**Background**

We rent service robots to hotels. Night staff lose time carrying water, towels and parcels to rooms. We need a delivery robot that takes an order from reception in a closed compartment, rides the lift alone, and hands the order to the guest at the door. Our units change hotels often. They get kicked, leaned on, spilt in and lifted into vans.

**Goals**

- Carry 10 kg, including a 230 mm cube. The loading floor is 550 to 750 mm high.
- Travel at 1.2 m/s.
- Run 8 h on a charge. Recharge within 5 h while switched off.
- Keep goods from strangers: the shut door resists 300 N at its edge.
- Contain a spilt half-litre bottle.
- Let one technician change the battery without opening the body.

**Constraints**

- 3,000 units a year, at a make cost of about EUR 3,000 each.
- At most 560 mm across in plan, with the compartment open or shut, because guests share the lift.
- At most 1,100 mm high and 55 kg empty, for two people to lift.
- Indoor carpet, stone and freshly mopped floors (friction 0.3). Sills up to 8 mm. Ramps up to 7 degrees, on which it must also stand without power.
- Stop from full speed within 1 m on a mopped level floor, and never drive down a staircase.
- A closing door presses a hand with at most 60 N.
- A guest may lean on the top with 200 N.
- Emergency stop to ISO 13850.
- It must fit our wall dock, which has two contacts one above the other, 128 and 160 mm above the floor. The upper one is positive. The dock charges 24 V packs at up to 6 A.
- It must call lifts through the 433 MHz radio units already installed in our hotels.

**Design reasoning**

**What the floor and the guests ask**

The mass budget is 46 kg empty. I allow 2.5 kg of growth, so the loaded sums use 58.5 kg, or 574 N. A 7 degree ramp pulls with 574 × sin 7° = 70 N. Stopping on a wet floor, stairs and hands in the door shape the rest.

**Design decisions**

1. **One bin, in a round body.** A second bin above the first would add about 270 mm to a height of 974 mm and break the 1,100 mm limit. A round body turns on the spot without sweeping extra room. The skirt is 500 mm across, and 504 mm over the dock contacts.

2. **A door that turns inside the shell.** A hinged door for the 285 mm opening would swing that far into the lift. Instead, a curved panel of 198 mm radius turns 100 degrees about the body's centre and stays inside the plan.

3. **Two driven wheels on the centre line, three free wheels.** Each 165 mm hub motor is rated at 5 N·m, so the pair gives 2 × 5 / 0.0825 = 121 N against the ramp's 70 N. A hub motor comes with bearings, encoder and brake in one bought unit, which serves the cost aim.

4. **Omni wheels lead, a swivel caster trails.** Two swivel casters at the leading end would each need a bay of 63 mm radius. Inside the skirt their contacts would end up about 130 mm ahead of the axle. Fixed omni wheels touch at 178 mm and give a longer footing.

5. **The drive wheels are sprung, the free wheels are not.** With five rigid wheels, a sill could lift the driven ones. Each motor therefore sits on an arm that trails from a pivot 130 mm ahead, with 17 mm of travel each way.
   - A spring of 11.6 N/mm, compressed 11 mm, gives 128 N. With the wheel's own weight, each tyre presses with 115 N.
   - Together that is 230 N, about half of the empty weight, so the free wheels stay down.

6. **A twist beam joins the arms.** It lets both wheels rise softly but resists roll. A 15 mm height difference between the tyres puts about 173 MPa of torsion and 218 MPa of bending into its 5 x 22 mm section, 370 MPa combined. Mild steel would yield, so it is tempered 42CrMo4.

7. **Spring-applied brakes, because motor braking ends with the power.** Two of 4 N·m give 97 N.
   - Dry, with 0.1 s of delay, the robot stops in 0.12 + 1.2² / (2 × 1.66) = 0.55 m.
   - Braking lightens the tyres by 0.58 of the braking force (75.5 / 130, the pivot's height over the arm's length). At friction 0.3 they pass 59 N, and the stop takes 0.84 m.

8. **Two narrow laser sensors watch for stairs.** They sit 872 mm high and look 40 degrees down, so their spots meet the floor 1.02 m ahead of the leading wheels, beyond the wet stop. A second lidar would also do this, but the cost aim rules it out. A sensor that looks straight down backs them up at creeping speed.

9. **The door is driven at its rim.** A motor on the door's axis would have to supply the full 3 N·m. A 20-tooth pinion on an arc of a 180-tooth internal gear multiplies by nine, so a 10 W worm gearmotor is enough. Accelerating the door takes about 0.1 N·m, and the rest covers seals and friction. A 6002 bearing below carries the weight; a 608 above takes side loads only.

10. **Force is limited twice.** The motor's current limit holds the door to about 5.3 N·m. That is 27 N at the rim and 49 N at the inner end of the rubber sensing edge, 110 mm from the axis. The edge trips at 5 N and turns the door back.

11. **A sprung bolt locks the door's arm.** It is rated at 1,000 N and stands 130 mm from the axis, which equals 657 N at the door's skin. Without power it stays shot.

12. **Steel low, aluminium high.** The bottom plate and deck are 6 and 4 mm steel. The four plates above are 4 mm aluminium; in steel they would add about 8.5 kg and, with the growth allowance, pass the 55 kg limit.

13. **Leaning loads bypass the body shells.** The cap stands on the top plate by four bosses. If it gives by 0.5 mm, its edge also bears on two 8 mm aluminium side rails, which are screwed to the shelf.

14. **The pack's size is bounded from both sides.** Electronics and brakes take about 52 W. A pack of 24 V × 25 Ah = 600 Wh allows 75 W for 8 h, which leaves 23 W for driving and losses. Above 30 Ah, the dock could not refill it in 5 h.

**Making**

- Shells, cap, door and bin: injection moulded ABS with 3 to 4 mm walls and draft. The skirt is tougher PC-ABS. The round holes in its side are drilled, so its tool needs a slide only for the sensor slot.
- Plates, bridges, lugs and door arm: laser cut, then bent and tapped where needed. They need no press tools, which serves the cost aim.
- Pillars, pivots, feet and door hub: turned from bar.
- Posts and masts: 20 mm slotted profile, sawn and tapped.
- Motor arms: sawn from aluminium bar and milled.
- Rack: moulded PA6. Pinion: moulded acetal.
- Bought: hub motors, casters, dampers, gearmotor, lock, battery, wheel driver, computer, lidar, depth cameras, touchscreen and lift radio.

**Cables**

- The stop button's first contact feeds the drive relay's coil, the brakes and the door. Its second opens the wheel driver's enable input.
- Each motor lead has a free loop for the arm's travel. The sensing edge's lead loops at the door's pivot.
- One trunk climbs a rear post and a rear mast to the screen, clear of the door.

**Assembly**

1. Fit hatch, pillars, feet and bridges to the bottom plate, then motor arms, twist beam, free wheels and dampers.
2. Set in the battery and its hood. Draw the deck down against the springs, and lay the base wiring.
3. Raise the skirt from below. Add light ring, tray with its posts, computer and boards.
4. Add shelf with door drive and lock, side rails, door arm, bin and door.
5. Fit top plate, screen and cap, then both shells. Side strips cover the shell screws.

For service, the pack comes out downward after four hatch screws.

**Check against the brief**

The changes asked for below are not yet in the model and hold up its release.

- Payload and cube: met. Even at the bin plate's edge, 128 mm outside its pillars, 10 kg bend it by only 98 × 128 / 683 = 18 MPa of about 190. The bin is 262 mm wide and 265 mm high over its mat, and about 260 mm deep at the cube's width.
- Loading floor: met, 635 mm (550 to 750).
- Plan and height: met, 504 and 974 mm (at most 560 and 1,100).
- Mass: 46 kg estimated, to be weighed.
- Speed and 8 h running, also on carpet, and 8 mm sills: to be tested. A sill asks up to about 135 N (half of the free wheels' 344 N × tan 38°), or 5.6 N·m a wheel, above the rating but below the 15 N·m peak. On a mopped floor the tyres pass only about 84 N, so there the controller creeps back 0.2 m and takes the sill at 0.4 m/s. That brings 58.5 × 0.4² / 2 = 4.7 J, and lifting the leading wheels takes 172 × 0.008 = 1.4 J.
- Recharge: 25 / 6 = 4.2 h by sum, to be tested.
- Wet stop: 0.84 m by sum, to be tested. So is stair detection.
- Ramp: standing without power needs friction 0.37 in the worse direction. Met dry, **missed on a mopped ramp**, where it also slides when it brakes downhill (59 N of grip against 70 N of pull). Downhill speed is held to 0.4 m/s. The omni wheels need spring-applied brakes too: half of the free wheels' 344 N adds 0.3 × 172 = 52 N, so 111 N hold against 70 N. Each must hold 26 × 0.0375 = 1 N·m; where they fit has to be worked out, as the forks stand only 2 mm clear of the bottom plate. Across the slope their rollers run free and the tyres alone hold 0.3 × 230 = 69 N, too little, so the controller keeps the robot in line with the slope. Climbing wet, the tyres' 84 N leave 14 N for rolling resistance, to be measured; if that is short, stiffer springs must press them harder.
- Spill: met by sum, also on a 7 degree ramp with the door downhill, where a 12 mm lip would hold only about 0.1 litre. The 28 mm lip dams a wedge 28 / tan 7° = 228 mm long: 0.23 litre in the bin's rounded front and 0.49 litre behind it, less 0.10 litre for the mat, make 0.62 litre. Askew to the slope it is still about 0.54 litre. A start uphill tilts the liquid further; how brisk it may be has to be worked out. The lip stands 26 mm over the mat, so the cube passes with 265 − 26 − 230 = 9 mm to spare.
- Hand force: 49 N by sum, to be tested.
- Forced door: the lock holds 657 N, and 300 N bend the arm at its bolt slot by at most 59,400 / 803 = 74 MPa of 235; the M3 screws and the upper bearing's seat in the ABS door are to be tested.
- Leaning guest: to be tested.
- ISO 13850: **missed** as drawn, because the red button stands in a silver well, whose floor needs a yellow disc. The stop circuit's performance level, at least c, has to be worked out.
- Battery change: the body stays shut, but **missed** for one person without a hoist, because the 46 kg robot must first be raised onto a service stand. That stand must get a hand-cranked lift and a tray for the pack; how it grips the bottom plate, in the 40 mm between the hatch and each foot, has to be worked out.
- Dock: met, contacts at 128 and 160 mm, upper one positive.
- Lift radio: 433 MHz unit fitted, to be tested on site.
- Kicks: not shown, the skirt's 3 mm wall needs an impact test. Vans: two people grip under the skirt's flange, 34 mm over the floor, to be tried.
- Volume: the processes suit 3,000 a year.
- Cost: not costed; the parts must be priced against EUR 3,000 before release. Decisions 3 and 8 and the untooled sheet parts serve it.

Tipping stays open: a push of more than about 45 N at the cap can lift a wheel of the empty robot before the springs right it. Its footing is narrowest between the caster and each drive wheel, 112 mm from the middle when the caster lies swung in, where 451 × 0.112 / 0.95 = 53 N would topple it. Two acetal feet under the bottom plate's rim, 12 mm over the floor and so clear of 8 mm sills, catch it there after about 8 degrees. Only one foot lands, and the line from it to the caster lies 138 mm out, less 31 mm by which the tilt has moved the centre of mass, so 451 × 0.107 / 0.95 = 51 N square to that line carries the robot over it. The two lines stand 40 degrees apart, so a steady push of about 53 / cos 17° = 51 / cos 23° = 55 N, aimed between them, still topples it, to be tested. Against a steady push the feet thus gain little while the caster lies swung in. A second pair of omni wheels, set like the first, must replace it, which gives 451 × 0.148 / 0.95 = 70 N; the buyer has yet to say what push the robot must stand. Known trade-off: the side strips are taped on and must be peeled off to open the shells.

design.py (build123d, millimetres) builds the pieces and their assembly, and ends with product, the parts list, where each made piece names the folder of its shop programs. Its other words: bodies: what moves as one, the first standing still; joins: how the copies of a body hold; joints: a tree, each at 0 in the pose drawn; after: joints that move first; holds_by: the pair that keeps a setting, or hand, or load; stops: copies that meet at the end of a range; loops: pins that close a linkage; couples: gears, screws, belts and cables; rolls: how it runs on the floor; springs: their two ends; order: each copy with the way it comes from, and how far; show: about six seconds of the product at work; along: threaded on before the wire is fixed; carries: the load of its use; yearly: how many are made in a year; spec: the ratings, loads, sizes and flows of such a product; drives: what moves each axis; tools: tool points with their payload; harnesses: wires and cables with their ends, holds and runs, cut to length. Part 1 of 4:

FILE: design.py
"""Hotel delivery robot: a round differential-drive base, and one bin behind a revolving door."""
import functools
import math

from build123d import *

# The door side is called the front (-Y). A bearing angle is counted from the front toward +X.
# It travels lidar first, toward +Y, and turns on the spot to offer its door; door first it only creeps, off its dock or back from a wet sill, at 0.2 m/s.

# ---- Skirt and light ring
WALL = 3
ROOT_FILLET, RIB_FILLET, SHUT_OFF = WALL / 2, WALL / 4, 4  # inside corners of the mouldings, and the lean of edges at which core and cavity meet
SKIRT_R, SKIRT_Z0, SKIRT_Z1 = 250, 34, 223
SKIRT_KNEE_Z, SKIRT_DRAFT = 108, 1  # straight above the knee, drawn in below it
SKIRT_FOOT_R, SKIRT_FOOT_FILLET, SKIRT_FLANGE_R = 234, 10, 204
SONAR_D = 14
SONARS = [(0, 160), (0, 100), (145, 160), (180, 200), (215, 160)]  # bearing, height
VENT_D, VENT_Z = 5, 72
RANGER_W, RANGER_H, RANGER_Z = 32, 9, 128
BUTTON_D, BUTTONS = 12, [(69, 203), (79, 186)]  # power, wheel release
KEY_SWITCH_L, KEYWAY = 21, (1.4, 5, 12)  # the release takes a key
CONTACT_Z, CONTACT_PITCH, CONTACT_D, CONTACT_HEAD, CONTACT_SHANK = 144, 32, 22, 3, 20
WASHER, NUT_H, TERMINAL_T = (12, 6.4, 1.6), 5.2, 0.85  # M6; the ring terminal lies between two nuts
TERMINAL_DEPTH = WALL + 0.05 + WASHER[2] + NUT_H
PAD_W, PAD_H, PAD_T = 34, 66, 2.5
RING_Z1, RING_R0, RING_R1, RING_WALL, RING_FLANGE_R = 249, 248, 246, 2.5, 226
RING_SCREW_R, RING_SCREWS, RING_PLAY = 233, (-65, 0, 65), 0.3
COVER_R, COVER_T, LED_WALL_R, LED_WALL_H, LED_Z = 240, 3.5, 222, 22, 229
COVER_VENT_Y, COVER_VENT_D = 136, 6.5  # where the sprue is drilled out
BAFFLE, BAFFLE_T = [(-250, 10), (-62, 122), (62, 122), (250, 10)], 2.5  # back wall of the lidar slit

# ---- Body shells
SHELL_WALL, SEAM, LAP, SILL_SEAM = 4, 0.5, 3, 0.6
LAP_FILLET = 1  # half of the lap's wall
FOOT_R, FOOT_Z, WAIST_R, WAIST_Z = 245, 250, 212, 620
FLARE_R = ((WAIST_Z - FOOT_Z) ** 2 + (FOOT_R - WAIST_R) ** 2) / (2 * (FOOT_R - WAIST_R))
APRON_R, SILL_Z, JAMB_Z = 204, 638, 849
SLOPE, RIM_Z, RIM_FILLET, RIM_BLEND = 11, 889, 28, 3  # the rim and the cap fall toward the door
RIM_FALL = math.tan(math.radians(SLOPE))
FRONT_BEVEL = [(-250, 310), (-225, 364), (-200, 421), (-182, 466), (-162, 538), (-146, 638), (-139, 740), (-134, RIM_Z - 134 * RIM_FALL)]  # y, z: gives the jambs and the U
LEDGE, LEDGE_Z, LEDGE_DRAFT = 4, SILL_Z + 2, 2  # the U stands this far before the jambs
REAR_BEVEL = [(108, RIM_Z + 108 * RIM_FALL), (150, 850), (187, 775), (212, 702), (254, 560)]  # y, z: gives the V
SLIT_Y, SLIT_Z = 30, 298
STRIP_W, STRIP_Z0, STRIP_Z1, STRIP_T = 38, 420, 788, 1.6
SHELL_SCREW_Y, SHELL_SCREW_Z = 9, (445, 625, 765)  # under the strips
INSET_W, INSET_TOP_W, INSET_Z0, INSET_ZW, INSET_Z1 = 148, 108, 423, 463, 481
PANE_T, PANE_LEDGE, PANE_GAP = 2, 4, 0.8
EYE_W, EYE_H, EYE_Z = 104, 40, 791  # rear camera window
STOP_D, STOP_HOLE, STOP_Z = 22, 22.5, 660  # stop button in an IEC 60947-5-1 hole
WELL_D, WELL_DEPTH, WELL_DRAFT, STOP_BACK = 50, 7, 20, 30  # its head stands 11 proud for a flat palm
STAIR_TOE, STAIR_Z, STAIR_DIP = 13, 872, 40  # two laser spots meet the floor 1.02 m before the leading wheels, just outside the skirt's width
NICHE_D, NICHE_DEPTH, NICHE_MOUTH_D, NICHE_MOUTH = 20, 10, 42, (0, 17, -10)  # the sensors' niches open downward

# ---- Cap
CAP_R, CAP_DRAFT, CAP_TUCK = 207.5, 1.5, 12  # its skirt tucks inside the shells
CAP_Z, DOME_R, CAP_FILLET = 951, 1300, 4
TONGUE_Y, NOTCH, JAMB, NOTCH_FILLET = -129, (86, -97), (152, -139), 14
PLINTH_W, PLINTH_Y, PLINTH_RISE, PLINTH_SLOPE, PLINTH_CORNER, PLINTH_BLEND = 200, -10, 10.5, 7.5, 12, 6
SCREEN_W, SCREEN_H, SCREEN_Y, SCREEN_Z, SCREEN_TILT = 164, 126, 77, 959, 4  # the window, and the glass's middle
SCREEN_LIP, GASKET_T = 2, 3  # the lip over the glass squeezes the foam by a third
MIC_Y, MIC_R, MIC_D = -73, 35, 2.5
PINHOLE_AT, PINHOLE_D = (99, -45), 1.6
SCOOP_Z, SCOOP_SLOPE, SCOOP_X, SCOOP_R, SCOOP_CORNER, SCOOP_DRAFT = CAP_Z - 2.1, 7.5, 110, 174, 8, 45  # the grilles lie sunk beside the plinth
GRILLE_X, GRILLE_Y, GRILLE_R, GRILLE_PITCH, GRILLE_D = 120, (-6, 96), 170, 7, 2.4
INSERT_D, INSERT_L, CAP_BOSS_D = 5.6, 8, 10.6  # the hole of a knurled M4 insert of 6.3

# ---- Door
DOOR_R, DOOR_Z0, DOOR_Z1, DOOR_ROLL, DOOR_DRAFT = 198, 604, 909, 52, 0.6
DOOR_HALF, DOOR_SWING, DOOR_GAP = 55, 100, 3
DOOR_SCREWS, DOOR_SCREW_Z = (-44, 0, 44), 620  # behind the apron
DOOR_HUB_D, DOOR_HUB_H, DOOR_LEAD_IN = 27.5, 10, 1
DOOR_HUB_DRAFT = SHUT_OFF + 1  # the door leans back in its mould
BRUSH_BEARING, BRUSH_Z0, BRUSH_Z1 = 52.8, 645, 842

# ---- Frame
FLOOR_Z, FLOOR_T, FLOOR_R = 37, 6, 220
SPACER_D, SPACER_L, SPACERS = 16, 157, [(182, -98), (182, 98), (108, -164)]
TIP_FOOT_D, TIP_FOOT_H, TIP_FOOT_AT = 24, 25, (203, 43)  # radius, bearing; 12 over the floor, they catch a body that tips between the caster and a drive wheel
DECK_T, DECK_R = 4, 216
RISER_D, RISER_L, RISERS = 16, 96, [(120, -125), (62, 94)]
PLATE_T, TRAY_R, SHELF_R, TOP_R, TOP_FRONT = 4, 226, 196, 194, -22
POST, POST_L, POSTS = 20, 270, [(145, -40), (112, 115)]
MAST_L, MASTS = 335, [(45, 148), (-45, 148), (170, 30)]  # outside the door's sweep; countersunk screws centre them at both ends
FLOOR_TOP = FLOOR_Z + FLOOR_T
DECK_Z = FLOOR_TOP + SPACER_L
DECK_TOP = DECK_Z + DECK_T
TRAY_Z = DECK_TOP + RISER_L
TRAY_TOP = TRAY_Z + PLATE_T
SHELF_Z = TRAY_TOP + POST_L
SHELF_TOP = SHELF_Z + PLATE_T
TOP_Z = SHELF_TOP + MAST_L
TOP_TOP = TOP_Z + PLATE_T
RAIL_W, RAIL_T, RAIL_Z0, RAIL_Z1 = 34, 8, 428, 880  # a hand that leans on the cap bears on the rails
EAR_W, EAR_Z, EAR_BEND = 40, 550, 5
SKIRT_SCREW_R, SKIRT_SCREWS = 212, (22, 54, 139, 221, 306, 338)
COVER_SCREW_R, COVER_SCREWS, COVER_HOLE_R = 207, (45, 130, 230, 315), 196
CAP_SCREWS, CAP_SCREW_HOLE = [(174, -10), (104, 152)], 5  # the holes take up 1 of scatter between the moulded bosses
GROMMET_D, GROMMET_BORE = 32, 26
DECK_WAYS = [(-94, -125), (94, -125), (-42, -150), (42, -150)]  # cable ways
TRAY_WAYS = [(-42, -150), (42, -150), (0, 98)]
SHELF_WAYS = [(78, 146), (152, -76)]
TOP_WAYS = [(78, 140)]
SHEET_T, SHEET_BEND = 2, 2

# ---- Drive wheels and suspension
# Each wheel trails on a carrier that swings about a pivot ahead of it: thrust presses the tyre down by 0.58 of itself.
# Empty, all five wheels stay down under 45 N at the cap, 230 N of braking or 125 N of thrust (rated: 121). Beyond that the springs
# right the body with 280 N m/rad against gravity's 130, and the dampers set it down.
# A twist beam joins the carriers: 4.4 N/mm a side when both rise, but 2750 N m/rad in roll, so that the body stands on the whole track.
WHEEL_D, WHEEL_W, TRACK, RIM_D = 165, 45, 380, 132
# Two spring-applied brakes of 4 N m give 97 N; on a mopped floor (friction 0.3) the tyres pass 59 N. Loaded, and with 0.1 s of delay, it stops
# from 1.2 m/s in 0.55 and 0.84 m. Ramps of 8 degrees must be dry (it stays from a friction of 0.43); the controller takes them at 0.4 m/s and stops in 0.31 m.
BRAKE_D, BRAKE_H = 70, 9
AXLE_D, AXLE_FLAT, AXLE_Z = 16, 6, WHEEL_D / 2
CARRIER_X, CARRIER_W, CARRIER_H, CARRIER_Y0, CARRIER_Y1 = 148, 30, 25, -24, 143
CARRIER_TOP = AXLE_Z + AXLE_FLAT - 0.5  # the clamp bears on the axle's flat, not on the carrier; its screws get 5 N m
CARRIER_Z = CARRIER_TOP - CARRIER_H
SWING_Y, SWING_Z, SWING = 130, CARRIER_Z + CARRIER_H / 2, 7.5  # degrees each way: 17 mm at the tyre; the foot of a 10 degree ramp takes 15.5
SHOULDER_D, SHOULDER_L, SHOULDER_PLAY, SHOULDER_THREAD, SHOULDER_TIP = 12, 40, 0.04, 10, 16  # ISO 7379
SLEEVE_D, SLEEVE_L, SLEEVE_FLANGE, SIDE_PLAY = 16, 12, (20, 2), 0.5
CLAMP_L, CLAMP_T, CLAMP_HOLES = 48, 8, (14, 29)
BEAM_Y, BEAM_W, BEAM_T = 87, 22, 5
SEAT_D, SEAT_T, SEAT_SPIGOT_D, SEAT_H, SEAT_BORE = 32, 3, 22.4, 8, 19
SPRING_Y, SPRING_D, SPRING_WIRE, SPRING_COILS, SPRING_FREE = 50, 30, 3.6, 8, 117  # 11.6 N/mm, 128 N: 115 N on each tyre at rest, 40 N at full droop
SPRING_L = DECK_Z - CARRIER_TOP - 2 * SEAT_T
BUFFER_D, BUFFER_H, BUFFER_STUD, DROOP_STOP_Y, STOP_ROD_L = 18, 10, 10, 64, 84.5
TAIL_ROOM = 44  # the bottom plate is notched where the carrier's tail droops
DAMPER_Y, DAMPER_DROP, DAMPER_D, DAMPER_ROD_D, DAMPER_EYE_D, DAMPER_STROKE = 28, 20, 14, 5, 15, 40  # the buffers end the travel, not the piston
DAMPER_GLAND, DAMPER_PISTON, PISTON_D, PISTON_H = 30, 60, 10, 6  # heights over the lower eye
DAMPER_PIN_D, DAMPER_PIN_L, DAMPER_PIN_THREAD, DAMPER_PIN_TIP = 8, 16, 6, 11  # ISO 7379
DAMPER_X, DAMPER_L = CARRIER_X - (CARRIER_W + DAMPER_PIN_L) / 2, DECK_Z - DAMPER_DROP - SWING_Z
LUG_T, LUG_W, LUG_FOOT, LUG_HOLE = 5, 30, 34, (20, 7)

# ---- Casters: the swivel one shows under the skirt; the pair that leads are omni wheels, which need no room to swing and stand at the rim
CASTER_AT, OMNI_AT = (0, -158), (48, 178)
OMNI_W, OMNI_ROLLERS, ROLLER_D, ROLLER_L = 34, 5, 16, 28
FORK_W, FORK_T, FORK_TOP, FORK_HOLES, FORK_ROOM = 44, 3, 6, (24, 28), 48
CASTER_D, CASTER_W, CASTER_TRAIL, CASTER_H, CASTER_SWEEP = 75, 40, 20, 100, 63
CASTER_STEM, CASTER_STEM_L = 12, 20
BRIDGE_T, BRIDGE_BEND, BRIDGE_W, BRIDGE_FOOT, BRIDGE_SCREW, BRIDGE_PITCH = 5, 8, 46, 36, 27, 26
REAR_BRIDGE_Y, CLEVIS_H = 127, 50  # its feet turn up again, and carry the pivots in double shear
CLEVIS_W = CARRIER_W + 2 * SLEEVE_FLANGE[1] + SIDE_PLAY

# ---- Supply, sensors and boards
BATTERY, BATTERY_PLAY, BATTERY_PAD, PAD_SQUEEZE = (140, 140, 150), 1, 6, 2
SOCKET_X, SOCKET_Z, PLUG_ROOM = -56, 22, 30  # the pack is unplugged and taken out from below
HATCH, HATCH_T, HATCH_HOLES = (172, 146), 4, (158, 132)
HOOD_H = BATTERY[2] + BATTERY_PAD - PAD_SQUEEZE - FLOOR_T
HOOD_W, HOOD_FOOT, HOOD_LIP, HOOD_HOLES = 120, 27, 28, (180, 90)
DRIVER_AT, DRIVER, DRIVER_HOLES = (0, 12), (150, 96, 32), (162, 60)
LIDAR_AT, LIDAR, LIDAR_HEAD_D, LIDAR_H, LIDAR_HOLES = (0, 172), (60, 60, 36), 52, 86, (44, 44)
MOUNT, MOUNT_HOLES, MOUNT_PINS = (92, 60, 6), (77, 30), 77
MOUNT_PIN_HOLE, MOUNT_PIN_SLOT = 3.02, (4.5, 3.05)  # one dowel places the lidar, the other aims it by a slot that points at the first
LIDAR_NOTCH = 14  # lets its lead through the deck
CLIFF, CLIFF_HOLES, CLIFF_EYE = (26, 16, 14), (36, 0), 14
CLIFF_AT = (0, 213)  # looks straight down, 35 before the leading wheels; without an echo in both stair sensors it creeps at 0.15 m/s and stops in 26
BACK_CLIFF_AT = (-30, -200)  # looks straight down, 62 before the caster when it creeps door first and stops in 30
COMPUTER_AT, COMPUTER, COMPUTER_HOLES = (0, 28), (130, 96, 48), (142, 60)
ROUTER_AT, ROUTER, ROUTER_HOLES = (-155, 35), (62, 84, 26), (74, 50)
RADIO_AT, RADIO, RADIO_HOLES = (160, 35), (44, 66, 22), (56, 0)
FAN_AT, FAN, FAN_H, FAN_HOLES = (-62, 166), 60, 15, 50
BOARD, BOARD_T, BOARD_HOLES, BOARD_Z = (120, 90), 1.6, [(x, y) for x in (-55, 0, 55) for y in (-40, 40)], TRAY_Z + 12
POWER_AT, CONTROL_AT = (-64, -72), (64, -72)
MIC_BOARD_R, MIC_BOARD_Z, MIC_SCREWS = 43, 915, [(22, 0), (-22, 0), (0, -17.5)]
CAMERA, CAMERA_Y, CAMERA_DROP, CAMERA_HOLES = (90, 25, 25), 173, 100, 45
CAMERA_DIP, CAMERA_KNEE = 25, 18  # both look down at feet, bags and stair edges
HANGER_W, HANGER_FOOT, HANGER_HOLE = 60, 28, (18, 19)
PANEL, PANEL_HOLES = (178, 142, 16), (100, 40)
STAND_W, STAND_L, STAND_T, STAND_FOOT, STAND_HOLES = 120, 70, 3, 19, (96, 100)
SPEAKER_AT, SPEAKER, SPEAKER_HOLES, SPEAKER_MOUTH = (144, 40), (70, 32, 15), (80, 0), (63, 26)
DUCT, DUCT_WALL = (31, 69), 1.6
MIC, BOOT_D, BOOT_H, BOOT_COLLAR, SOUND_TUBE_D, MIC_GAP = (3.8, 4.8, 1), 8, 2.4, 1.6, 5.6, 2  # each sound tube squeezes a boot onto its microphone
LAMP, LAMP_Y = (60, 12, 8), 95

# ---- Door drive and bin
MODULE, PINION_TEETH, RING_TEETH, BACKLASH, FACE = 2, 20, 180, 0.5, 8
RACK_R, PINION_R = MODULE * RING_TEETH / 2, MODULE * PINION_TEETH / 2
RACK_HALF, RACK_WEB_R, RACK_RIM_R, RACK_SCREW_R, RACK_SCREWS = 56, 158, 185.5, 167, (-50, -25, 0, 25, 50)
ARM_T, ARM_W, ARM_EYE_R, ARM_R0, ARM_R1, TAB_W, TAB_R = 3, 44, 30, 150, 187, 14, 194.65
ARM_Z = DOOR_Z0 - ARM_T
PINION_Z = ARM_Z - WALL - FACE - 1
PINION_HUB, PINION_NECK, CIRCLIP = 6, 9, (12, 6, 0.7)  # DIN 6799: outside, groove, thickness
MOTOR_SHAFT_D, MOTOR_FLAT, MOTOR_HOLES = 8, 3, [(-12, 14), (-12, -14), (30, 14), (30, -14)]
LOWER_BEARING, UPPER_BEARING = (15, 20.4, 32, 9), (8, 12.5, 22, 7)  # 6002 and 608: bore, inner ring, outside, width
LOWER_SEAT_D, UPPER_SEAT_D = LOWER_BEARING[2] - 0.01, UPPER_BEARING[2] + 0.02  # the lower bearing locates the door, the upper one floats in a reamed bore
HUB_D, HUB_BORE, HUB_SPIGOT_D, HUB_SCREW_R, HUB_Z = 54, 27, 33, 21.5, SHELF_TOP + 6
PIVOT_D, PIVOT_STEM_D, PIN_D, PIN_SEAT_D = 20, 14, 12, UPPER_BEARING[0] - 0.03  # the upper bearing is set on with retaining compound
DOOR_STOP_D, DOOR_STOP_H, DOOR_STOP_R = 14, 28, 105
LIMIT_R, LIMIT_COVER, LIMIT_GAP = 130, 2, 1.2  # the arm's edge trips each switch about a degree before the stop
BIN_W, BIN_BACK, BIN_CORNER, BIN_Z0, BIN_Z1, BIN_RIB, BIN_RIB_T, BIN_RIB_PITCH = 268, 120, 40, 630, 900, 9, 1.6, 56
PILLAR_D, PILLARS = 14, [(40, -134), (-125, 62), (118, -56), (56, 100)]  # two flank the sweep of the door's arm
BIN_PLATE_R, BIN_PLATE_Z = 184, BIN_Z0 - BIN_RIB - PLATE_T
BIN_LIP, BIN_BOSSES = 28, [(84, -28), (84, 84)]  # the lip and an unpierced floor keep half a litre of a spill, even on a 7 degree ramp
GUARD_Y, GUARD_Z = -100, 665  # a sensor in the right wall tells when the goods are out; hands are guarded by the door's sensing edge
EDGE_W, EDGE_GRIP, EDGE_NOSE, EDGE_Z0, EDGE_R0 = 4.6, 4, 8, 634, 110  # it covers the door's leading edge from behind the sill to under the cap; the door stops in 4 of its 5 mm of give
LOCK_AT, LOCK_D, LOCK_L, LOCK_NECK_D, LOCK_NECK_L = (-6, -130), 24, 42, 16, 24
BOLT_D, BOLT_STROKE, BOLT_BEVEL, BOLT_PLAY, BOLT_SLACK = 10, 6, 5, 1, 3  # the slack lets it in anywhere between the limit switch and the stop
BOLT_TAIL_D, ARMATURE_D, ARMATURE_Z, ARMATURE_H = 4, 14, -24, 16
LOCK_SPRING_D, LOCK_SPRING_WIRE, LOCK_SPRING_L = 8, 0.5, 16  # the lock's own return spring: about 1.5 N on the shot bolt
DRIVER_WAY = 10  # holes for a straight screwdriver
MAT_T, ROOF_T, ROOF_HOLE = 2, 1.5, 34
ROOF_HALF = [(30, -121), (72, -94), (122, -94), (139, -72), (139, 72), (95, 124)]  # inside the door's sweep, and behind the cap's tongue
ROOF, ROOF_CORNER = ROOF_HALF + [(-x, y) for x, y in ROOF_HALF[::-1]], 10

CLEAR = {3: 3.4, 4: 4.5, 5: 5.5, 6: 6.6}  # ISO 273 medium
PITCH = {3: 0.5, 4: 0.7, 5: 0.8, 6: 1, 8: 1, 10: 1.5, 12: 0.75, 14: 1, 16: 1, 22: 1}
UP, DOWN, FRONT, REAR, RIGHT, LEFT = [0, 0, 1], [0, 0, -1], [0, -1, 0], [0, 1, 0], [1, 0, 0], [-1, 0, 0]
BASE = (Align.CENTER, Align.CENTER, Align.MIN)


def tan(angle):
    return math.tan(math.radians(angle))


def polar(r, bearing):
    """x, y at a radius and a bearing from the front."""
    return r * math.sin(math.radians(bearing)), -r * math.cos(math.radians(bearing))


def both(points):
    """The points and their mirror images across the middle plane."""
    return [(side * x, y) for x, y in points for side in (1, -1)]


def grid(at, dx, dy):
    """The corners of a rectangle; two points where a side is 0."""
    return sorted({(at[0] + i * dx / 2, at[1] + j * dy / 2) for i in (-1, 1) for j in (-1, 1)})


def level(z):
    return Plane.XY.offset(z)


def sloped(z, angle=SLOPE, y=0):
    """A plane that rises toward the rear."""
    return Plane((0, y, z), x_dir=(1, 0, 0), z_dir=(0, -tan(angle), 1))


def outward(r, bearing, z, lean=0):
    """A plane on a round wall, its normal pointing out and `lean` degrees up."""
    x, y = polar(1, bearing)
    return Plane((r * x, r * y, z), x_dir=(-y, x, 0), z_dir=(x, y, tan(lean)))


def flank(z):
    """Radius of the body at a height, and how far its normal leans up."""
    drop = max(WAIST_Z - z, 0)
    return WAIST_R + FLARE_R - math.sqrt(FLARE_R ** 2 - drop ** 2), math.degrees(math.asin(drop / FLARE_R))


def on_skirt(bearing, z):
    """A plane on the skirt's outer face, which curls in under the knee."""
    drop = max(SKIRT_KNEE_Z - z, 0)
    curl = (SKIRT_R - (SKIRT_Z1 - SKIRT_Z0) * tan(SKIRT_DRAFT) - SKIRT_FOOT_R) / (SKIRT_KNEE_Z - SKIRT_Z0) ** 2
    return outward(SKIRT_R - (SKIRT_Z1 - z) * tan(SKIRT_DRAFT) - curl * drop ** 2, bearing, z, -SKIRT_DRAFT - math.degrees(2 * curl * drop))


def turned(point, angle):
    p = Vector(point).rotate(Axis.Z, angle)
    return p.X, p.Y


def dipped(y, z, dip):
    """A place that looks toward +y and `dip` degrees down."""
    return Pos(0, y, z) * Rot(-90 - dip, 0, 0)


# ---- Places that follow from the sizes
GLASS = sloped(SCREEN_Z, SCREEN_TILT, SCREEN_Y)
SKIRT_POINTS = [polar(SKIRT_SCREW_R, a) for a in SKIRT_SCREWS]
COVER_POINTS = [polar(COVER_SCREW_R, a) for a in COVER_SCREWS]
RING_POINTS = [polar(RING_SCREW_R, a + half) for half in (0, 180) for a in RING_SCREWS]
SONAR_SEATS = [on_skirt(*place).location for place in SONARS]
BUTTON_SEATS = [on_skirt(*place).location for place in BUTTONS]
CONTACT_SEATS = [on_skirt(180, CONTACT_Z + side * CONTACT_PITCH / 2).location for side in (1, -1)]
RANGER_SEAT = outward(SKIRT_R - (SKIRT_Z1 - RANGER_Z - RANGER_H) * tan(SKIRT_DRAFT), 0, RANGER_Z).location
CLIFF_SEATS = [Pos(*BACK_CLIFF_AT, CASTER_H + BRIDGE_T), Pos(*CLIFF_AT, FLOOR_TOP)]
STAIR_SEATS = [outward(APRON_R - NICHE_DEPTH, 180 - side * STAIR_TOE, STAIR_Z, -STAIR_DIP).location for side in (1, -1)]
CAMERA_SEAT = dipped(-CAMERA_KNEE * tan(CAMERA_DIP), -CAMERA_DROP, CAMERA_DIP)
GUARD_SEAT = Plane((BIN_W / 2 - WALL + (GUARD_Z - BIN_Z0 - WALL) * tan(1), GUARD_Y, GUARD_Z), x_dir=REAR, z_dir=(-1, 0, tan(1))).location
SKIRT_HOLES = [(seat, d) for seats, d in ((SONAR_SEATS, SONAR_D + 0.2), (BUTTON_SEATS, BUTTON_D + 0.2), (CONTACT_SEATS, CLEAR[6]), ([on_skirt(0, VENT_Z).location], VENT_D))
               for seat in seats]
STOP_SEAT = outward(WAIST_R - WELL_DEPTH, 180, STOP_Z).location
DOOR_SEATS = [outward(DOOR_R - 0.4, a, DOOR_SCREW_Z).location for a in DOOR_SCREWS]
DOOR_EDGE = Plane((0, 0, DOOR_Z0), x_dir=(*polar(1, DOOR_HALF), 0), z_dir=(*polar(1, DOOR_HALF - 90), -tan(DOOR_DRAFT)))  # its z runs into the door
MIC_BOSSES = [(x, y + MIC_Y) for x, y in MIC_SCREWS]
SPRING_POINTS, DROOP_POINTS = both([(CARRIER_X, SPRING_Y)]), both([(CARRIER_X, DROOP_STOP_Y)])
BEAM_POINTS = both(grid((CARRIER_X, BEAM_Y), CLAMP_HOLES[0], 0))
CARRIER_THREADS = grid((0, 0), *CLAMP_HOLES) + [(0, SPRING_Y)] + grid((0, BEAM_Y), CLAMP_HOLES[0], 0)
CARRIER_PIN_SEATS = [Plane((side * CARRIER_W / 2, DAMPER_Y, CARRIER_H / 2), x_dir=REAR, z_dir=(side, 0, 0)).location for side in (1, -1)]  # one carrier serves both sides
LUGS = [Pos(side * (DAMPER_X - DAMPER_PIN_L / 2), DAMPER_Y, DECK_Z) * Rot(0, 0, 90 - side * 90) for side in (1, -1)]
LUG_HOLES, LUG_PIN_SEAT = grid((-LUG_HOLE[0], 0), 0, 2 * LUG_HOLE[1]), Pos(0, 0, -DAMPER_DROP) * Rot(0, 90, 0)
LUG_POINTS = [tuple((lug * Pos(*p)).position)[:2] for lug in LUGS for p in LUG_HOLES]
OMNI_POINTS = both([OMNI_AT])
TIP_FOOT_POINTS = both([polar(*TIP_FOOT_AT)])
FORK_POINTS = [p for at in OMNI_POINTS for p in grid(at, *FORK_HOLES)]
FRONT_SPAN, REAR_SPAN = 2 * CASTER_SWEEP, 2 * (CARRIER_X - BRIDGE_T) - CLEVIS_W
BRIDGE_POINTS = grid(CASTER_AT, FRONT_SPAN + 2 * BRIDGE_SCREW, BRIDGE_PITCH) + grid((0, REAR_BRIDGE_Y), 2 * CARRIER_X, BRIDGE_PITCH)
SWING_SEATS = [Plane((side * (CARRIER_X - CLEVIS_W / 2), SWING_Y, SWING_Z), x_dir=REAR, z_dir=(side, 0, 0)).location for side in (1, -1)]  # where the shoulders bear
FLOOR_POINTS = SKIRT_POINTS + grid((0, 0), *HOOD_HOLES) + grid((0, 0), *HATCH_HOLES)
DECK_POINTS = COVER_POINTS + grid(DRIVER_AT, *DRIVER_HOLES) + grid(LIDAR_AT, *MOUNT_HOLES)
UNIT_POINTS = grid(COMPUTER_AT, *COMPUTER_HOLES) + grid(ROUTER_AT, *ROUTER_HOLES) + grid(RADIO_AT, *RADIO_HOLES)
BOARD_POINTS = [(at[0] + x, at[1] + y) for at in (POWER_AT, CONTROL_AT) for x, y in BOARD_HOLES]
SPEAKER_POINTS = both(grid(SPEAKER_AT, *SPEAKER_HOLES[::-1]))
STAND_POINTS = grid((0, SCREEN_Y), *STAND_HOLES)
FRONT_HANGER_POINTS, REAR_HANGER_POINTS = (both([(HANGER_HOLE[0], way * (CAMERA_Y - HANGER_HOLE[1]))]) for way in (-1, 1))
PINION_AT = polar(RACK_R - PINION_R, -DOOR_SWING / 2)
MOTOR_POINTS = [(PINION_AT[0] + x, PINION_AT[1] + y) for x, y in MOTOR_HOLES]
HUB_POINTS = [polar(HUB_SCREW_R, a) for a in (0, 120, 240)]
RACK_POINTS = [polar(RACK_SCREW_R, a) for a in RACK_SCREWS]
DOOR_STOP_POINTS = [((ARM_W + DOOR_STOP_D) / 2, -DOOR_STOP_R), turned((-(ARM_W + DOOR_STOP_D) / 2, -DOOR_STOP_R), -DOOR_SWING)]
LIMIT_POINTS = [(ARM_W / 2 - LIMIT_COVER, -LIMIT_R), turned((LIMIT_COVER - ARM_W / 2, -LIMIT_R), -DOOR_SWING)]
EAR = outward(flank(EAR_Z)[0], 90, EAR_Z, flank(EAR_Z)[1]).offset(-SHELL_WALL - RAIL_T)  # where the right rail lies on the shelf's ear
EAR_SEATS = [Rot(0, 0, turn) * EAR.location * Pos(side * SHELL_SCREW_Y, 0) for turn in (0, 180) for side in (1, -1)]


# ======== The skin ========
@functools.cache
def trunk(inset=0):
    """The body as a solid of revolution, `inset` under its outer face."""
    with BuildPart() as body:
        with BuildSketch(Plane.XZ):
            with Locations((0, FOOT_Z - 20)):
                Rectangle(300, 800, align=Align.MIN)
            with Locations((WAIST_R + FLARE_R, WAIST_Z)):
                Circle(FLARE_R + inset, mode=Mode.SUBTRACT)
            with Locations((WAIST_R - inset, WAIST_Z)):
                Rectangle(200, 500, align=Align.MIN, mode=Mode.SUBTRACT)
        revolve(axis=Axis.Z)
    return body.part


def sunk(bevel, inset):
    """A bevel's points, moved `inset` into the body; its top end stays that far under the rim."""
    top, points = max(z for _, z in bevel), []
    for (y, z), a, b in zip(bevel, bevel[:1] + bevel, bevel[1:] + bevel[-1:]):
        points.append((y - math.copysign(inset * math.dist(a, b) / (b[1] - a[1]), y), z - inset * (z == top)))
    return points


def sliced(inset, forward):
    """The trunk, sliced from the side by the front bevel, the rim and the rear bevel."""
    front, rear = [(y - forward, z) for y, z in sunk(FRONT_BEVEL, inset)], sunk(REAR_BEVEL, inset)
    with BuildPart() as body:
        with BuildSketch(Plane.YZ) as side:
            with BuildLine():
                Spline(*front)
                Line(front[-1], rear[0])
                Spline(*rear)
                Polyline(rear[-1], (rear[-1][0], 200), (front[0][0], 200), front[0])
            make_face()
            fillet(side.vertices().sort_by(Axis.Y)[-2:], RIM_FILLET - inset)
        extrude(amount=300, both=True)
        add(trunk(inset), mode=Mode.INTERSECT)
        on_brow = lambda p: p.Z > FOOT_Z and abs(p.Y) > 1 and abs(math.hypot(p.X, p.Y) + inset - flank(p.Z)[0]) < 0.1
        fillet(body.edges().filter_by(lambda e: on_brow(e @ 0.5) and e.bounding_box().size.Z > 1), SHELL_WALL / 2 if inset else RIM_BLEND)
    return body.part


@functools.cache
def jacket(inset=0):
    """The sliced trunk, with a ledge at the foot of each jamb."""
    ledge = sloped(LEDGE_Z - inset, LEDGE_DRAFT, JAMB[1])
    with BuildPart() as body:
        add(sliced(inset, LEDGE).split(ledge, Keep.BOTTOM))
        add(sliced(inset, 0).split(ledge, Keep.TOP))
    return body.part


@functools.cache
def shell_blank():
    """Both shells in one: the jacket with the sunk panels, open at the top for the cap."""
    with BuildPart() as cap_room:
        with BuildSketch(Plane.YZ):
            edge = RIM_Z - CAP_TUCK - SEAM
            Polygon((-250, JAMB_Z + 2), (0, JAMB_Z - 3), (0, edge), (250, edge + 250 * tan(SLOPE)), (250, 1050), (-250, 1050), align=None)
        extrude(amount=250, both=True)
        Cylinder(WAIST_R - SHELL_WALL, 2200, mode=Mode.INTERSECT)
    with BuildPart() as shell:
        add(jacket())
        with Locations((0, 0, 650)):
            Cylinder(APRON_R, 620)
            Cylinder(APRON_R - SHELL_WALL, 700, mode=Mode.SUBTRACT)
        add(jacket(SHELL_WALL), mode=Mode.SUBTRACT)
        add(cap_room.part, mode=Mode.SUBTRACT)
        split(bisect_by=level(FOOT_Z))
    return shell.part


def inset_outline(shrink):
    with BuildSketch() as shield:
        with BuildLine():
            Polyline((-INSET_W / 2, INSET_ZW), (-INSET_TOP_W / 2, INSET_Z1), (INSET_TOP_W / 2, INSET_Z1), (INSET_W / 2, INSET_ZW))
            ThreePointArc((INSET_W / 2, INSET_ZW), (0, INSET_Z0), (-INSET_W / 2, INSET_ZW))
        make_face()
        fillet(shield.vertices().group_by(Axis.Y)[-1], 26)
        fillet(shield.vertices().group_by(Axis.Y)[0], 6)
        if shrink:
            offset(amount=-shrink)
    return shield.sketch


def eye_outline(shrink):
    with BuildSketch() as eye:
        with Locations((0, EYE_Z)):
            RectangleRounded(EYE_W - 2 * shrink, EYE_H - 2 * shrink, 10 - shrink)
    return eye.sketch


def pane(outline, way, r0, r1):
    """An outline, seen from the front (way -1) or the rear (1), between two radii."""
    with BuildPart() as patch:
        with BuildSketch(Plane.XZ):
            add(outline)
        extrude(amount=-way * 260)
        with BuildSketch(level(FOOT_Z)):
            Circle(r1)
            Circle(r0, mode=Mode.SUBTRACT)
        extrude(amount=700, mode=Mode.INTERSECT)
    return patch.part


def shell_screw_seats(way):
    """Heads of the screws along the front (way -1) or rear (1) shell's two edges."""
    seats = []
    for side in (1, -1):
        for z in SHELL_SCREW_Z:
            r, lean = flank(z)
            seats.append(outward(r, side * 90, z, lean).location * Pos(side * way * SHELL_SCREW_Y, 0, -0.5))
    return seats


def upright(shape):
    """Those of its edges that aren't level."""
    return shape.edges().filter_by(lambda e: e.bounding_box().size.Z > 1)


def half_shell(way, outline, drilled):
    """One shell, with its window's rebate and its screw holes."""
    with BuildPart() as lap:
        with Locations((0, (LAP - SEAM) / 2 - 0.5, (FOOT_Z + RIM_Z) / 2)):
            Box(600, LAP + 1, RIM_Z - FOOT_Z + 40)
        add(trunk(SHELL_WALL / 2 - way * 0.15), mode=Mode.INTERSECT)
        fillet(upright(lap.faces().sort_by(Axis.Y)[-1]), LAP_FILLET)
    with BuildPart() as side:
        with Locations((0, way * (150 + SEAM / 2), 600)):
            Box(600, 300, 900)
        add(lap.part, mode=Mode.ADD if way < 0 else Mode.SUBTRACT)  # the front shell's tongue lies in the rear one's rebate
        if way < 0:
            fillet(upright(side.faces().filter_by(lambda f: bool(f.inner_wires()))[0].inner_wires()[0]), LAP_FILLET)
    with BuildPart() as rebate:
        add(pane(outline(0), way, APRON_R - PANE_T, APRON_R + 10))
        fillet(rebate.faces().sort_by_distance((0, 0, rebate.part.center().Z))[0].edges(), RIB_FILLET)
    with BuildPart() as shell:
        add(shell_blank())
        add(side.part, mode=Mode.INTERSECT)
        add(rebate.part, mode=Mode.SUBTRACT)
        add(pane(outline(PANE_LEDGE), way, APRON_R - 10, APRON_R), mode=Mode.SUBTRACT)
        for seat in shell_screw_seats(way) if drilled else []:
            add(countersink(4, 6).moved(seat), mode=Mode.SUBTRACT)
    return shell.part


@functools.cache
def countersink(d, depth):
    """Room for an ISO 10642 screw whose head's top lies at the origin."""
    head, hole = 1.12 * d, CLEAR[d] / 2
    with BuildPart() as room:
        with BuildSketch(Plane.XZ):
            Polygon((0, 1), (0, -depth), (hole, -depth), (hole, hole - head), (head + 1, 1), align=None)
        revolve(axis=Axis.Z)
    return room.part


def make_front_shell(drilled=True):
    with BuildPart() as shell:
        add(half_shell(-1, inset_outline, drilled))
        with BuildSketch(Plane.XZ):  # the door's opening
            Polygon((0, SILL_Z - 1), (APRON_R - 8, SILL_Z - 1), (APRON_R + 0.2, SILL_Z), (APRON_R + 0.2, 950), (0, 950), align=None)
            Polygon((WAIST_R - SILL_SEAM, SILL_Z), (WAIST_R + SILL_SEAM, SILL_Z - 2 * SILL_SEAM), (WAIST_R + SILL_SEAM, SILL_Z + 2 * SILL_SEAM), align=None)  # the sill's line runs on round the flanks
        revolve(axis=Axis.Z, mode=Mode.SUBTRACT)
    return shell.part


def stop_well(grow=0):
    """The room in which the stop button lies"""
    with BuildPart() as well:
        with BuildSketch(Plane(STOP_SEAT).offset(-grow)):
            Circle(WELL_D / 2 + grow * tan(45 - WELL_DRAFT / 2))
        extrude(amount=WELL_DEPTH + grow + 4, taper=-WELL_DRAFT)
        fillet(well.faces().sort_by(Axis.Y)[0].edges(), 3 + grow)
    return well.part


def niche(seat, grow=0):
    """The room before a stair sensor; it widens along the mould's pull"""
    with BuildPart() as room:
        with BuildSketch(Plane(seat).offset(-grow)):
            Circle(NICHE_D / 2 + 0.75 * grow)
        with BuildSketch(Plane(seat.position + NICHE_MOUTH, x_dir=LEFT, z_dir=REAR)):
            Circle(NICHE_MOUTH_D / 2 + 1.25 * grow)
        loft()
    return room.part


def make_rear_shell(drilled=True):
    with BuildPart() as shell:
        add(half_shell(1, eye_outline, drilled))
        with BuildSketch(Plane.YZ) as slit:  # the lidar looks out here
            Polygon((SLIT_Y - 4, FOOT_Z - 10), (260, FOOT_Z - 10), (260, SLIT_Z + 2), (SLIT_Y + 4, SLIT_Z - 2), align=None)
            fillet(slit.vertices().sort_by(Axis.X)[1], 14)
        extrude(amount=300, both=True, mode=Mode.SUBTRACT)
        add(stop_well(SHELL_WALL) & trunk(1))
        fillet(shell.edges(Select.NEW), SHELL_WALL / 2)
        add(stop_well(), mode=Mode.SUBTRACT)
        for seat in STAIR_SEATS:
            add(niche(seat, SHELL_WALL) & trunk(WAIST_R - APRON_R + 1))
            fillet(shell.edges(Select.NEW), SHELL_WALL / 2)
            add(niche(seat), mode=Mode.SUBTRACT)
        panel = shell.faces().sort_by_distance((0, APRON_R, STAIR_Z))[0]
        fillet(panel.outer_wire().edges().sort_by(Axis.Z)[0], SHELL_WALL / 2)  # the foot of the V
        if drilled:
            with Locations(STOP_SEAT):
                Cylinder(STOP_HOLE / 2, 20, mode=Mode.SUBTRACT)
            with Locations(STAIR_SEATS):
                Cylinder(SONAR_D / 2 + 0.1, 12, mode=Mode.SUBTRACT)
    return shell.part


def make_front_window():
    return pane(inset_outline(PANE_GAP), -1, APRON_R - PANE_T, APRON_R)


def make_rear_window():
    return pane(eye_outline(PANE_GAP), 1, APRON_R - PANE_T, APRON_R)


def make_side_strip():
    """Drawn on the front meridian; it is turned to each flank."""
    with BuildPart() as strip:
        with BuildSketch(Plane.XZ):
            with Locations((0, (STRIP_Z0 + STRIP_Z1) / 2)):
                SlotOverall(STRIP_Z1 - STRIP_Z0, STRIP_W, rotation=90)
        extrude(amount=260)
        add(trunk(-STRIP_T), mode=Mode.INTERSECT)
        add(trunk(), mode=Mode.SUBTRACT)
    return strip.part


@functools.cache
def dome(z, slope, inset):
    """All that lies under a shallow, tilted crown."""
    r = DOME_R - inset
    with BuildPart() as crown:
        with BuildSketch(Plane.YZ):
            with BuildLine():
                arc = CenterArc((0, -DOME_R), r, 90, 15)
                Polyline(arc @ 1, ((arc @ 1).X, -200), (0, -200), arc @ 0)
            make_face()
        revolve(axis=Axis.Z)
    return crown.part.moved(sloped(z, slope).location)


def doorway(grow):
    """The cap's cut-out for the door, seen from above, with its tongue."""
    far = (2 * JAMB[0] - NOTCH[0], 2 * JAMB[1] - NOTCH[1])
    with BuildSketch() as cut:
        with BuildLine():
            ThreePointArc((-NOTCH[0], NOTCH[1]), (0, TONGUE_Y), NOTCH)
            Polyline(NOTCH, far, (far[0], -260), (-far[0], -260), (-far[0], far[1]), (-NOTCH[0], NOTCH[1]))
        make_face()
        fillet(cut.vertices().group_by(Axis.Y)[-1], NOTCH_FILLET)
        offset(amount=grow)
    return cut.sketch


def scoop(inset):
    """The hollow round the right grille: deepest at the rear, it runs out toward the door."""
    with BuildPart() as hollow:
        with BuildSketch(sloped(SCOOP_Z - 18, SCOOP_SLOPE)) as outline:
            Circle(SCOOP_R)
            with Locations((SCOOP_X, 0)):
                Rectangle(SCOOP_R, 2 * SCOOP_R, align=(Align.MIN, Align.CENTER), mode=Mode.INTERSECT)
            fillet(outline.vertices().group_by(Axis.X)[0], SCOOP_CORNER)
            if inset:
                offset(amount=inset * math.hypot(1, tan(SCOOP_DRAFT)))
        extrude(amount=26, taper=-SCOOP_DRAFT)
        add(dome(SCOOP_Z, SCOOP_SLOPE, inset), mode=Mode.SUBTRACT)
        fillet(hollow.faces().filter_by(GeomType.SPHERE).edges(), CAP_FILLET + inset)
    return hollow.part


@functools.cache
def cap_body(inset=0):
    """The cap as a solid, `inset` under its outer face."""
    z0, height, blend = 820, 180, max(CAP_FILLET - inset, ROOT_FILLET)
    with BuildPart() as plinth:
        with BuildSketch(sloped(CAP_Z + PLINTH_RISE - 36, PLINTH_SLOPE)):
            with Locations((0, PLINTH_Y + 130 - 6)):
                RectangleRounded(PLINTH_W + 44 - 2.4 * inset, 260 + 48 - 2.4 * inset, PLINTH_CORNER + 24 - 1.2 * inset)
        extrude(amount=40, taper=35)
        add(dome(CAP_Z + PLINTH_RISE, PLINTH_SLOPE, inset), mode=Mode.INTERSECT)
        fillet(plinth.faces().filter_by(GeomType.SPHERE).edges().filter_by(lambda e: abs(e.center().X) > 1 or e.bounding_box().size.X > 1), blend)
    with BuildPart() as drum:
        with Locations((0, 0, z0)):
            Cone(CAP_R - inset, CAP_R - inset - height * tan(CAP_DRAFT), height, rotation=(0, 0, -90), align=BASE)
        with BuildSketch(level(z0 + height)):
            add(doorway(inset + 1))
        extrude(amount=-height, taper=0.8, mode=Mode.SUBTRACT)
        add(dome(CAP_Z, SLOPE, inset), mode=Mode.INTERSECT)
        jambs = [drum.edges().sort_by_distance((x, y, RIM_Z))[0] for x, y in both([JAMB])]
        fillet(drum.faces().filter_by(GeomType.SPHERE).edges() + jambs, blend)
        hollow = scoop(inset)
        add([hollow, hollow.mirror(Plane.YZ)], mode=Mode.SUBTRACT)
        with BuildPart(mode=Mode.SUBTRACT):  # the scoops' floors meet before the plinth
            with Locations((0, 0, CAP_Z)):
                Box(2 * SCOOP_X, 100, 40)
            add(dome(SCOOP_Z, SCOOP_SLOPE, inset), mode=Mode.SUBTRACT)
    with BuildPart() as cap:
        add(plinth.part)
        with Locations((0, 0, z0)):
            Cylinder(CAP_R - 9 - inset, height, align=BASE, mode=Mode.INTERSECT)
        add(drum.part)
        if inset:
            fillet([cap.edges().sort_by_distance((x, SCREEN_Y, CAP_Z))[0] for x in (SCOOP_R, -SCOOP_R)], blend)  # under the scoops' rims
        else:
            brow = cap.faces().filter_by(GeomType.PLANE).sort_by_distance((0, PLINTH_Y, CAP_Z))[0]
            fillet(brow.edges().sort_by(Axis.Z)[0], PLINTH_BLEND)  # runs on round the plinth's foot into both scoops
    return cap.part


def mic_points():
    return [(0, MIC_Y)] + [(x, y + MIC_Y) for x, y in (polar(MIC_R, 60 * k) for k in range(6))]


def grille_points():
    """A staggered field of holes on each side of the screen, which follows the rim."""
    rows = enumerate(range(*GRILLE_Y, round(0.87 * GRILLE_PITCH)))
    field = [(GRILLE_X + (i + j % 2 / 2) * GRILLE_PITCH, y) for j, y in rows for i in range(8)]
    return both([p for p in field if math.hypot(*p) < GRILLE_R])


@functools.cache
def door_body(inset=0):
    """The door's outer face as a solid of revolution."""
    r = DOOR_R - inset
    with BuildPart() as drum:
        with BuildSketch(Plane.YZ) as half:
            Polygon((0, DOOR_Z0), (r, DOOR_Z0), (r - (DOOR_Z1 - inset - DOOR_Z0) * tan(DOOR_DRAFT), DOOR_Z1 - inset), (0, DOOR_Z1 - inset), align=None)
            fillet(half.vertices().group_by(Axis.Y)[-1].sort_by(Axis.X)[-1], DOOR_ROLL - inset)
        revolve(axis=Axis.Z)
    return drum.part


def crown_z(x, y):
    """Height of the cap's outer face, beside the plinth."""
    crowns = [(CAP_Z, SLOPE)] + [(SCOOP_Z, SCOOP_SLOPE)] * (abs(x) > SCOOP_X and math.hypot(x, y) < SCOOP_R + SCOOP_CORNER)
    centres = [sloped(*crown).from_local_coords((0, 0, -DOME_R)) for crown in crowns]
    return min(centre.Z + math.sqrt(DOME_R ** 2 - x ** 2 - (y - centre.Y) ** 2) for centre in centres)


def screen_window():
    with BuildPart() as window:
        with BuildSketch(GLASS.offset(-2)):
            RectangleRounded(SCREEN_W - 1, SCREEN_H - 1, 1.5)
        extrude(amount=20, taper=-9)
    return window.part


def cap_fittings():
    """What hangs under the crown: four bosses for the frame, three for the microphone board, its sound tubes, the speakers' ducts and the screen's lip"""
    board_top, duct_foot = MIC_BOARD_Z + BOARD_T, level(TOP_TOP + SPEAKER[2] + SCREEN_LIP)
    with BuildPart() as fittings:
        for shrink, taper, mode in ((0, -0.6, Mode.ADD), (DUCT_WALL, 0.6, Mode.SUBTRACT)):
            with BuildSketch(duct_foot), Locations(both([SPEAKER_AT])):
                RectangleRounded(DUCT[0] - 2 * shrink, DUCT[1] - 2 * shrink, 3.5 - shrink)
            extrude(amount=30, taper=taper, mode=mode)
        with BuildSketch(GLASS.offset(SCREEN_LIP)):
            RectangleRounded(SCREEN_W + 6, SCREEN_H + 6, 4)
        extrude(amount=14, taper=-6)
        for points, z, r in ((both(CAP_SCREWS), TOP_TOP, CAP_BOSS_D / 2), (MIC_BOSSES, board_top, 3.1), (mic_points(), board_top + MIC_GAP, SOUND_TUBE_D / 2)):
            for x, y in points:
                height = crown_z(x, y) + 2 - z
                with Locations((x, y, z)):
                    Cone(r, r + height * tan(0.6), height, rotation=(0, 0, 90), align=BASE)
        add(cap_body(WALL / 2), mode=Mode.INTERSECT)
    return fittings.part


def rail_room():
    """Gives the cap's sloping edge a level foot over each rail"""
    with BuildPart() as room:
        with BuildSketch(Plane.YZ):
            with Locations((0, RAIL_Z1 + SEAM)):
                Trapezoid(RAIL_W + 30, 12, 45, align=(Align.CENTER, Align.MAX))
        extrude(amount=SKIRT_R, both=True)
    return room.part


def door_room(grow=0):
    """What the cap leaves free round the door's rolled top; under the roll it leans out for the mould"""
    gap, top = DOOR_GAP + grow, DOOR_Z1 + DOOR_GAP + grow
    roll_r = DOOR_R - DOOR_ROLL - (DOOR_Z1 - DOOR_ROLL - DOOR_Z0) * tan(DOOR_DRAFT)
    corner = roll_r + (DOOR_ROLL + gap) * tan(45 - SHUT_OFF / 2)
    with BuildPart() as room:
        with BuildSketch(Plane.YZ) as half:
            Polygon((0, DOOR_Z0), (corner + (top - DOOR_Z0) * tan(SHUT_OFF), DOOR_Z0), (corner, top), (0, top), align=None)
            fillet(half.vertices().sort_by_distance((corner, top))[0], DOOR_ROLL + gap)
        revolve(axis=Axis.Z)
    return room.part

def make_cap():
    with BuildPart() as cap:
        add(cap_body())
        add(cap_body(WALL), mode=Mode.SUBTRACT)
        split(bisect_by=sloped(RIM_Z - CAP_TUCK))
        add(rail_room(), mode=Mode.SUBTRACT)
        add(door_room(), mode=Mode.SUBTRACT)
        add(cap_fittings())
        ceiling = cap.faces().filter_by(GeomType.SPHERE).sort_by_distance(GLASS.from_local_coords((0, PANEL[1] / 2)))[0]
        roots = [edge for root in ceiling.inner_wires() for edge in root.edges()]
        in_duct = lambda p, margin: all(abs(u - v) < w / 2 - margin for u, v, w in zip((abs(p[0]), p[1]), SPEAKER_AT, DUCT))
        roots += cap.faces().filter_by(GeomType.SPHERE).edges().filter_by(lambda e: in_duct(tuple(e @ 0.5), -1))
        fillet(roots, RIB_FILLET)
        add(screen_window(), mode=Mode.SUBTRACT)
        with BuildPart(mode=Mode.SUBTRACT):
            for points, z, r, past in ((both(CAP_SCREWS), TOP_TOP, INSERT_D / 2 - 0.1, -WALL - 0.6), (MIC_BOSSES, MIC_BOARD_Z, 1.2, -WALL - 0.4), (mic_points(), MIC_BOARD_Z, MIC_D / 2 + 0.15, 2)):
                for x, y in points:
                    height = crown_z(x, y) + past - z
                    with Locations((x, y, z)):
                        Cone(r, r - height * tan(0.55), height, rotation=(0, 0, 90), align=BASE)
            with Locations(level(TOP_TOP)), Locations(both(CAP_SCREWS)):
                Cylinder(INSERT_D / 2, INSERT_L + 1, align=BASE)
            over_duct = lambda x, y: in_duct((x, y), GRILLE_D / 2 + DUCT_WALL + 0.5)
            with Locations([(x, y, crown_z(x, y) - (WALL + 2 if over_duct(x, y) else WALL / 2)) for x, y in grille_points()]):  # the others are blind
                Cylinder(GRILLE_D / 2, 8, align=BASE)
            with Locations((*PINHOLE_AT, crown_z(*PINHOLE_AT))):
                Cylinder(PINHOLE_D / 2, 10)
    return cap.part


def sector(half):
    """A wedge to both sides of the front."""
    return [(0, 0), polar(400, -half), polar(400, half)]


def make_door(drilled=True):
    with BuildPart() as door:
        add(door_body())
        add(door_body(WALL), mode=Mode.SUBTRACT)
        with BuildSketch(level(DOOR_Z0 - 1)):
            Polygon(*sector(DOOR_HALF), align=None)
        extrude(amount=310, taper=DOOR_DRAFT, mode=Mode.INTERSECT)
        with Locations((0, 0, DOOR_Z1 - DOOR_HUB_H)):  # seat of the upper bearing
            Cone(DOOR_HUB_D / 2, DOOR_HUB_D / 2 + DOOR_HUB_H * tan(DOOR_HUB_DRAFT), DOOR_HUB_H, align=BASE)
            if drilled:
                with Locations((0, 0, DOOR_HUB_H)):
                    CounterSinkHole(UPPER_SEAT_D / 2, UPPER_SEAT_D / 2 + DOOR_LEAD_IN, DOOR_HUB_H, counter_sink_angle=90)
            else:
                with Locations((0, 0, DOOR_HUB_H / 2 - WALL)):
                    Cone(UPPER_SEAT_D / 2 - 0.6, UPPER_SEAT_D / 2 - 0.8, DOOR_HUB_H, rotation=(SHUT_OFF, 0, 0), mode=Mode.SUBTRACT)
        for seat in DOOR_SEATS if drilled else []:
            add(countersink(3, 5).moved(seat), mode=Mode.SUBTRACT)
    return door.part


def make_sensing_edge():
    """A hollow rubber profile with two contact strips, cut to length and pushed onto the door's edge"""
    r, top = DOOR_R - WALL / 2, DOOR_Z1 - WALL / 2 - DOOR_Z0
    with BuildPart() as edge:
        with BuildLine(Plane.XY) as path:
            FilletPolyline(*[(r - z * tan(DOOR_DRAFT), z) for z in (EDGE_Z0 - DOOR_Z0, top)], (EDGE_R0, top), radius=DOOR_ROLL - WALL / 2)
        with BuildSketch(Plane((EDGE_R0, top, 0), x_dir=UP, z_dir=RIGHT)) as section:
            with Locations(((EDGE_GRIP - EDGE_NOSE) / 2, 0)):
                Rectangle(EDGE_GRIP + EDGE_NOSE, EDGE_W)
            fillet(section.vertices().group_by(Axis.X)[0], 2)
            Rectangle(EDGE_GRIP, WALL, align=(Align.MIN, Align.CENTER), mode=Mode.SUBTRACT)
        sweep(path=path.wire())
    return edge.part


@functools.cache
def skirt_body(inset=0):
    foot, knee = (SKIRT_FOOT_R, SKIRT_Z0), (SKIRT_R - (SKIRT_Z1 - SKIRT_KNEE_Z) * tan(SKIRT_DRAFT), SKIRT_KNEE_Z)
    curl = 2 * (math.degrees(math.atan2(knee[0] - foot[0], knee[1] - foot[1])) - SKIRT_DRAFT)
    curl_r = math.dist(foot, knee) / 2 / math.sin(math.radians(curl / 2))
    top = (SKIRT_R + 20 * tan(SKIRT_DRAFT), SKIRT_Z1 + 20)
    with BuildPart() as bowl:
        with BuildSketch(Plane.XZ) as half:
            with BuildLine():
                Polyline(foot, (-20, SKIRT_Z0), (-20, top[1]), top, knee)
                CenterArc(Vector(knee) - Vector(turned((curl_r, 0), -SKIRT_DRAFT)), curl_r, -SKIRT_DRAFT - curl, curl)
            make_face()
            fillet(half.vertices().group_by(Axis.Y)[0].sort_by(Axis.X)[-1], SKIRT_FOOT_FILLET)
            if inset:
                offset(amount=-inset)
            split(bisect_by=Plane.YZ)
        revolve(axis=Axis.Z)
    return bowl.part


def skirt_mouth(grow=0):
    """The round opening in the skirt's flange, which widens upward"""
    r, under, over = SKIRT_FLANGE_R + grow, 2 + grow, WALL + 1
    return lathed((0, SKIRT_Z0 - under), (r - under * tan(SHUT_OFF), SKIRT_Z0 - under), (r + over * tan(SHUT_OFF), SKIRT_Z0 + over), (0, SKIRT_Z0 + over))


def make_skirt(drilled=True):
    with BuildPart() as skirt:
        add(skirt_body())
        add(skirt_body(WALL), mode=Mode.SUBTRACT)
        split(bisect_by=level(SKIRT_Z1), keep=Keep.BOTTOM)
        with BuildSketch(level(SKIRT_Z0 - 1)):  # open under the chassis
            with GridLocations(TRACK, 0, 2, 1):
                Rectangle(80, 2 * SPACERS[1][1] + SPACER_D)
            with Locations(CASTER_AT):
                Circle(CASTER_SWEEP)
            with Locations((0, FLOOR_R)):
                Rectangle(2 * OMNI_AT[0] + FORK_ROOM, CASTER_D)
            with Locations(BRIDGE_POINTS):
                Circle(4)
            with Locations(TIP_FOOT_POINTS):
                Circle(TIP_FOOT_D / 2 + 2)
            Circle(FLOOR_R + 6, mode=Mode.INTERSECT)
        extrude(amount=WALL + 2, mode=Mode.SUBTRACT)
        add(skirt_mouth(), mode=Mode.SUBTRACT)
        with Locations(level(SKIRT_Z0)), Locations(SKIRT_POINTS):
            Cylinder(2.5, 8, mode=Mode.SUBTRACT)
        with BuildSketch(outward(SKIRT_R, 0, RANGER_Z)):
            SlotOverall(RANGER_W, RANGER_H)
        extrude(amount=-10, mode=Mode.SUBTRACT)
        for seat, d in SKIRT_HOLES if drilled else []:
            with Locations(seat):
                Cylinder(d / 2, 12, mode=Mode.SUBTRACT)
    return skirt.part


def make_diffuser():
    """Half of the light ring; its tongue centres the skirt's rim."""
    tongue, under = SKIRT_R - WALL - RING_PLAY, RING_Z1 - RING_WALL
    with BuildPart() as arc:
        with BuildSketch(Plane.XZ.rotated((0, 0, -179.9))) as section:
            Polygon((RING_R0, SKIRT_Z1), (RING_R1, RING_Z1), (RING_FLANGE_R, RING_Z1), (RING_FLANGE_R, under), (RING_R1 - RING_WALL, under),
                    (tongue - 2, SKIRT_Z1 - 4), (tongue - 0.3, SKIRT_Z1 - 4), (tongue, SKIRT_Z1), align=None)
            for corner, r in (((RING_R1 - RING_WALL, under), RIB_FILLET), ((tongue, SKIRT_Z1), RING_PLAY)):
                fillet(section.vertices().sort_by_distance(corner)[0], r)
        revolve(axis=Axis.Z, revolution_arc=179.8)
        with Locations(level(under - 6)), Locations([polar(RING_SCREW_R, a) for a in RING_SCREWS]):
            Cone(3, 3.2, 6, align=BASE)
            Cylinder(1.2, 10, align=BASE, mode=Mode.SUBTRACT)
    return arc.part
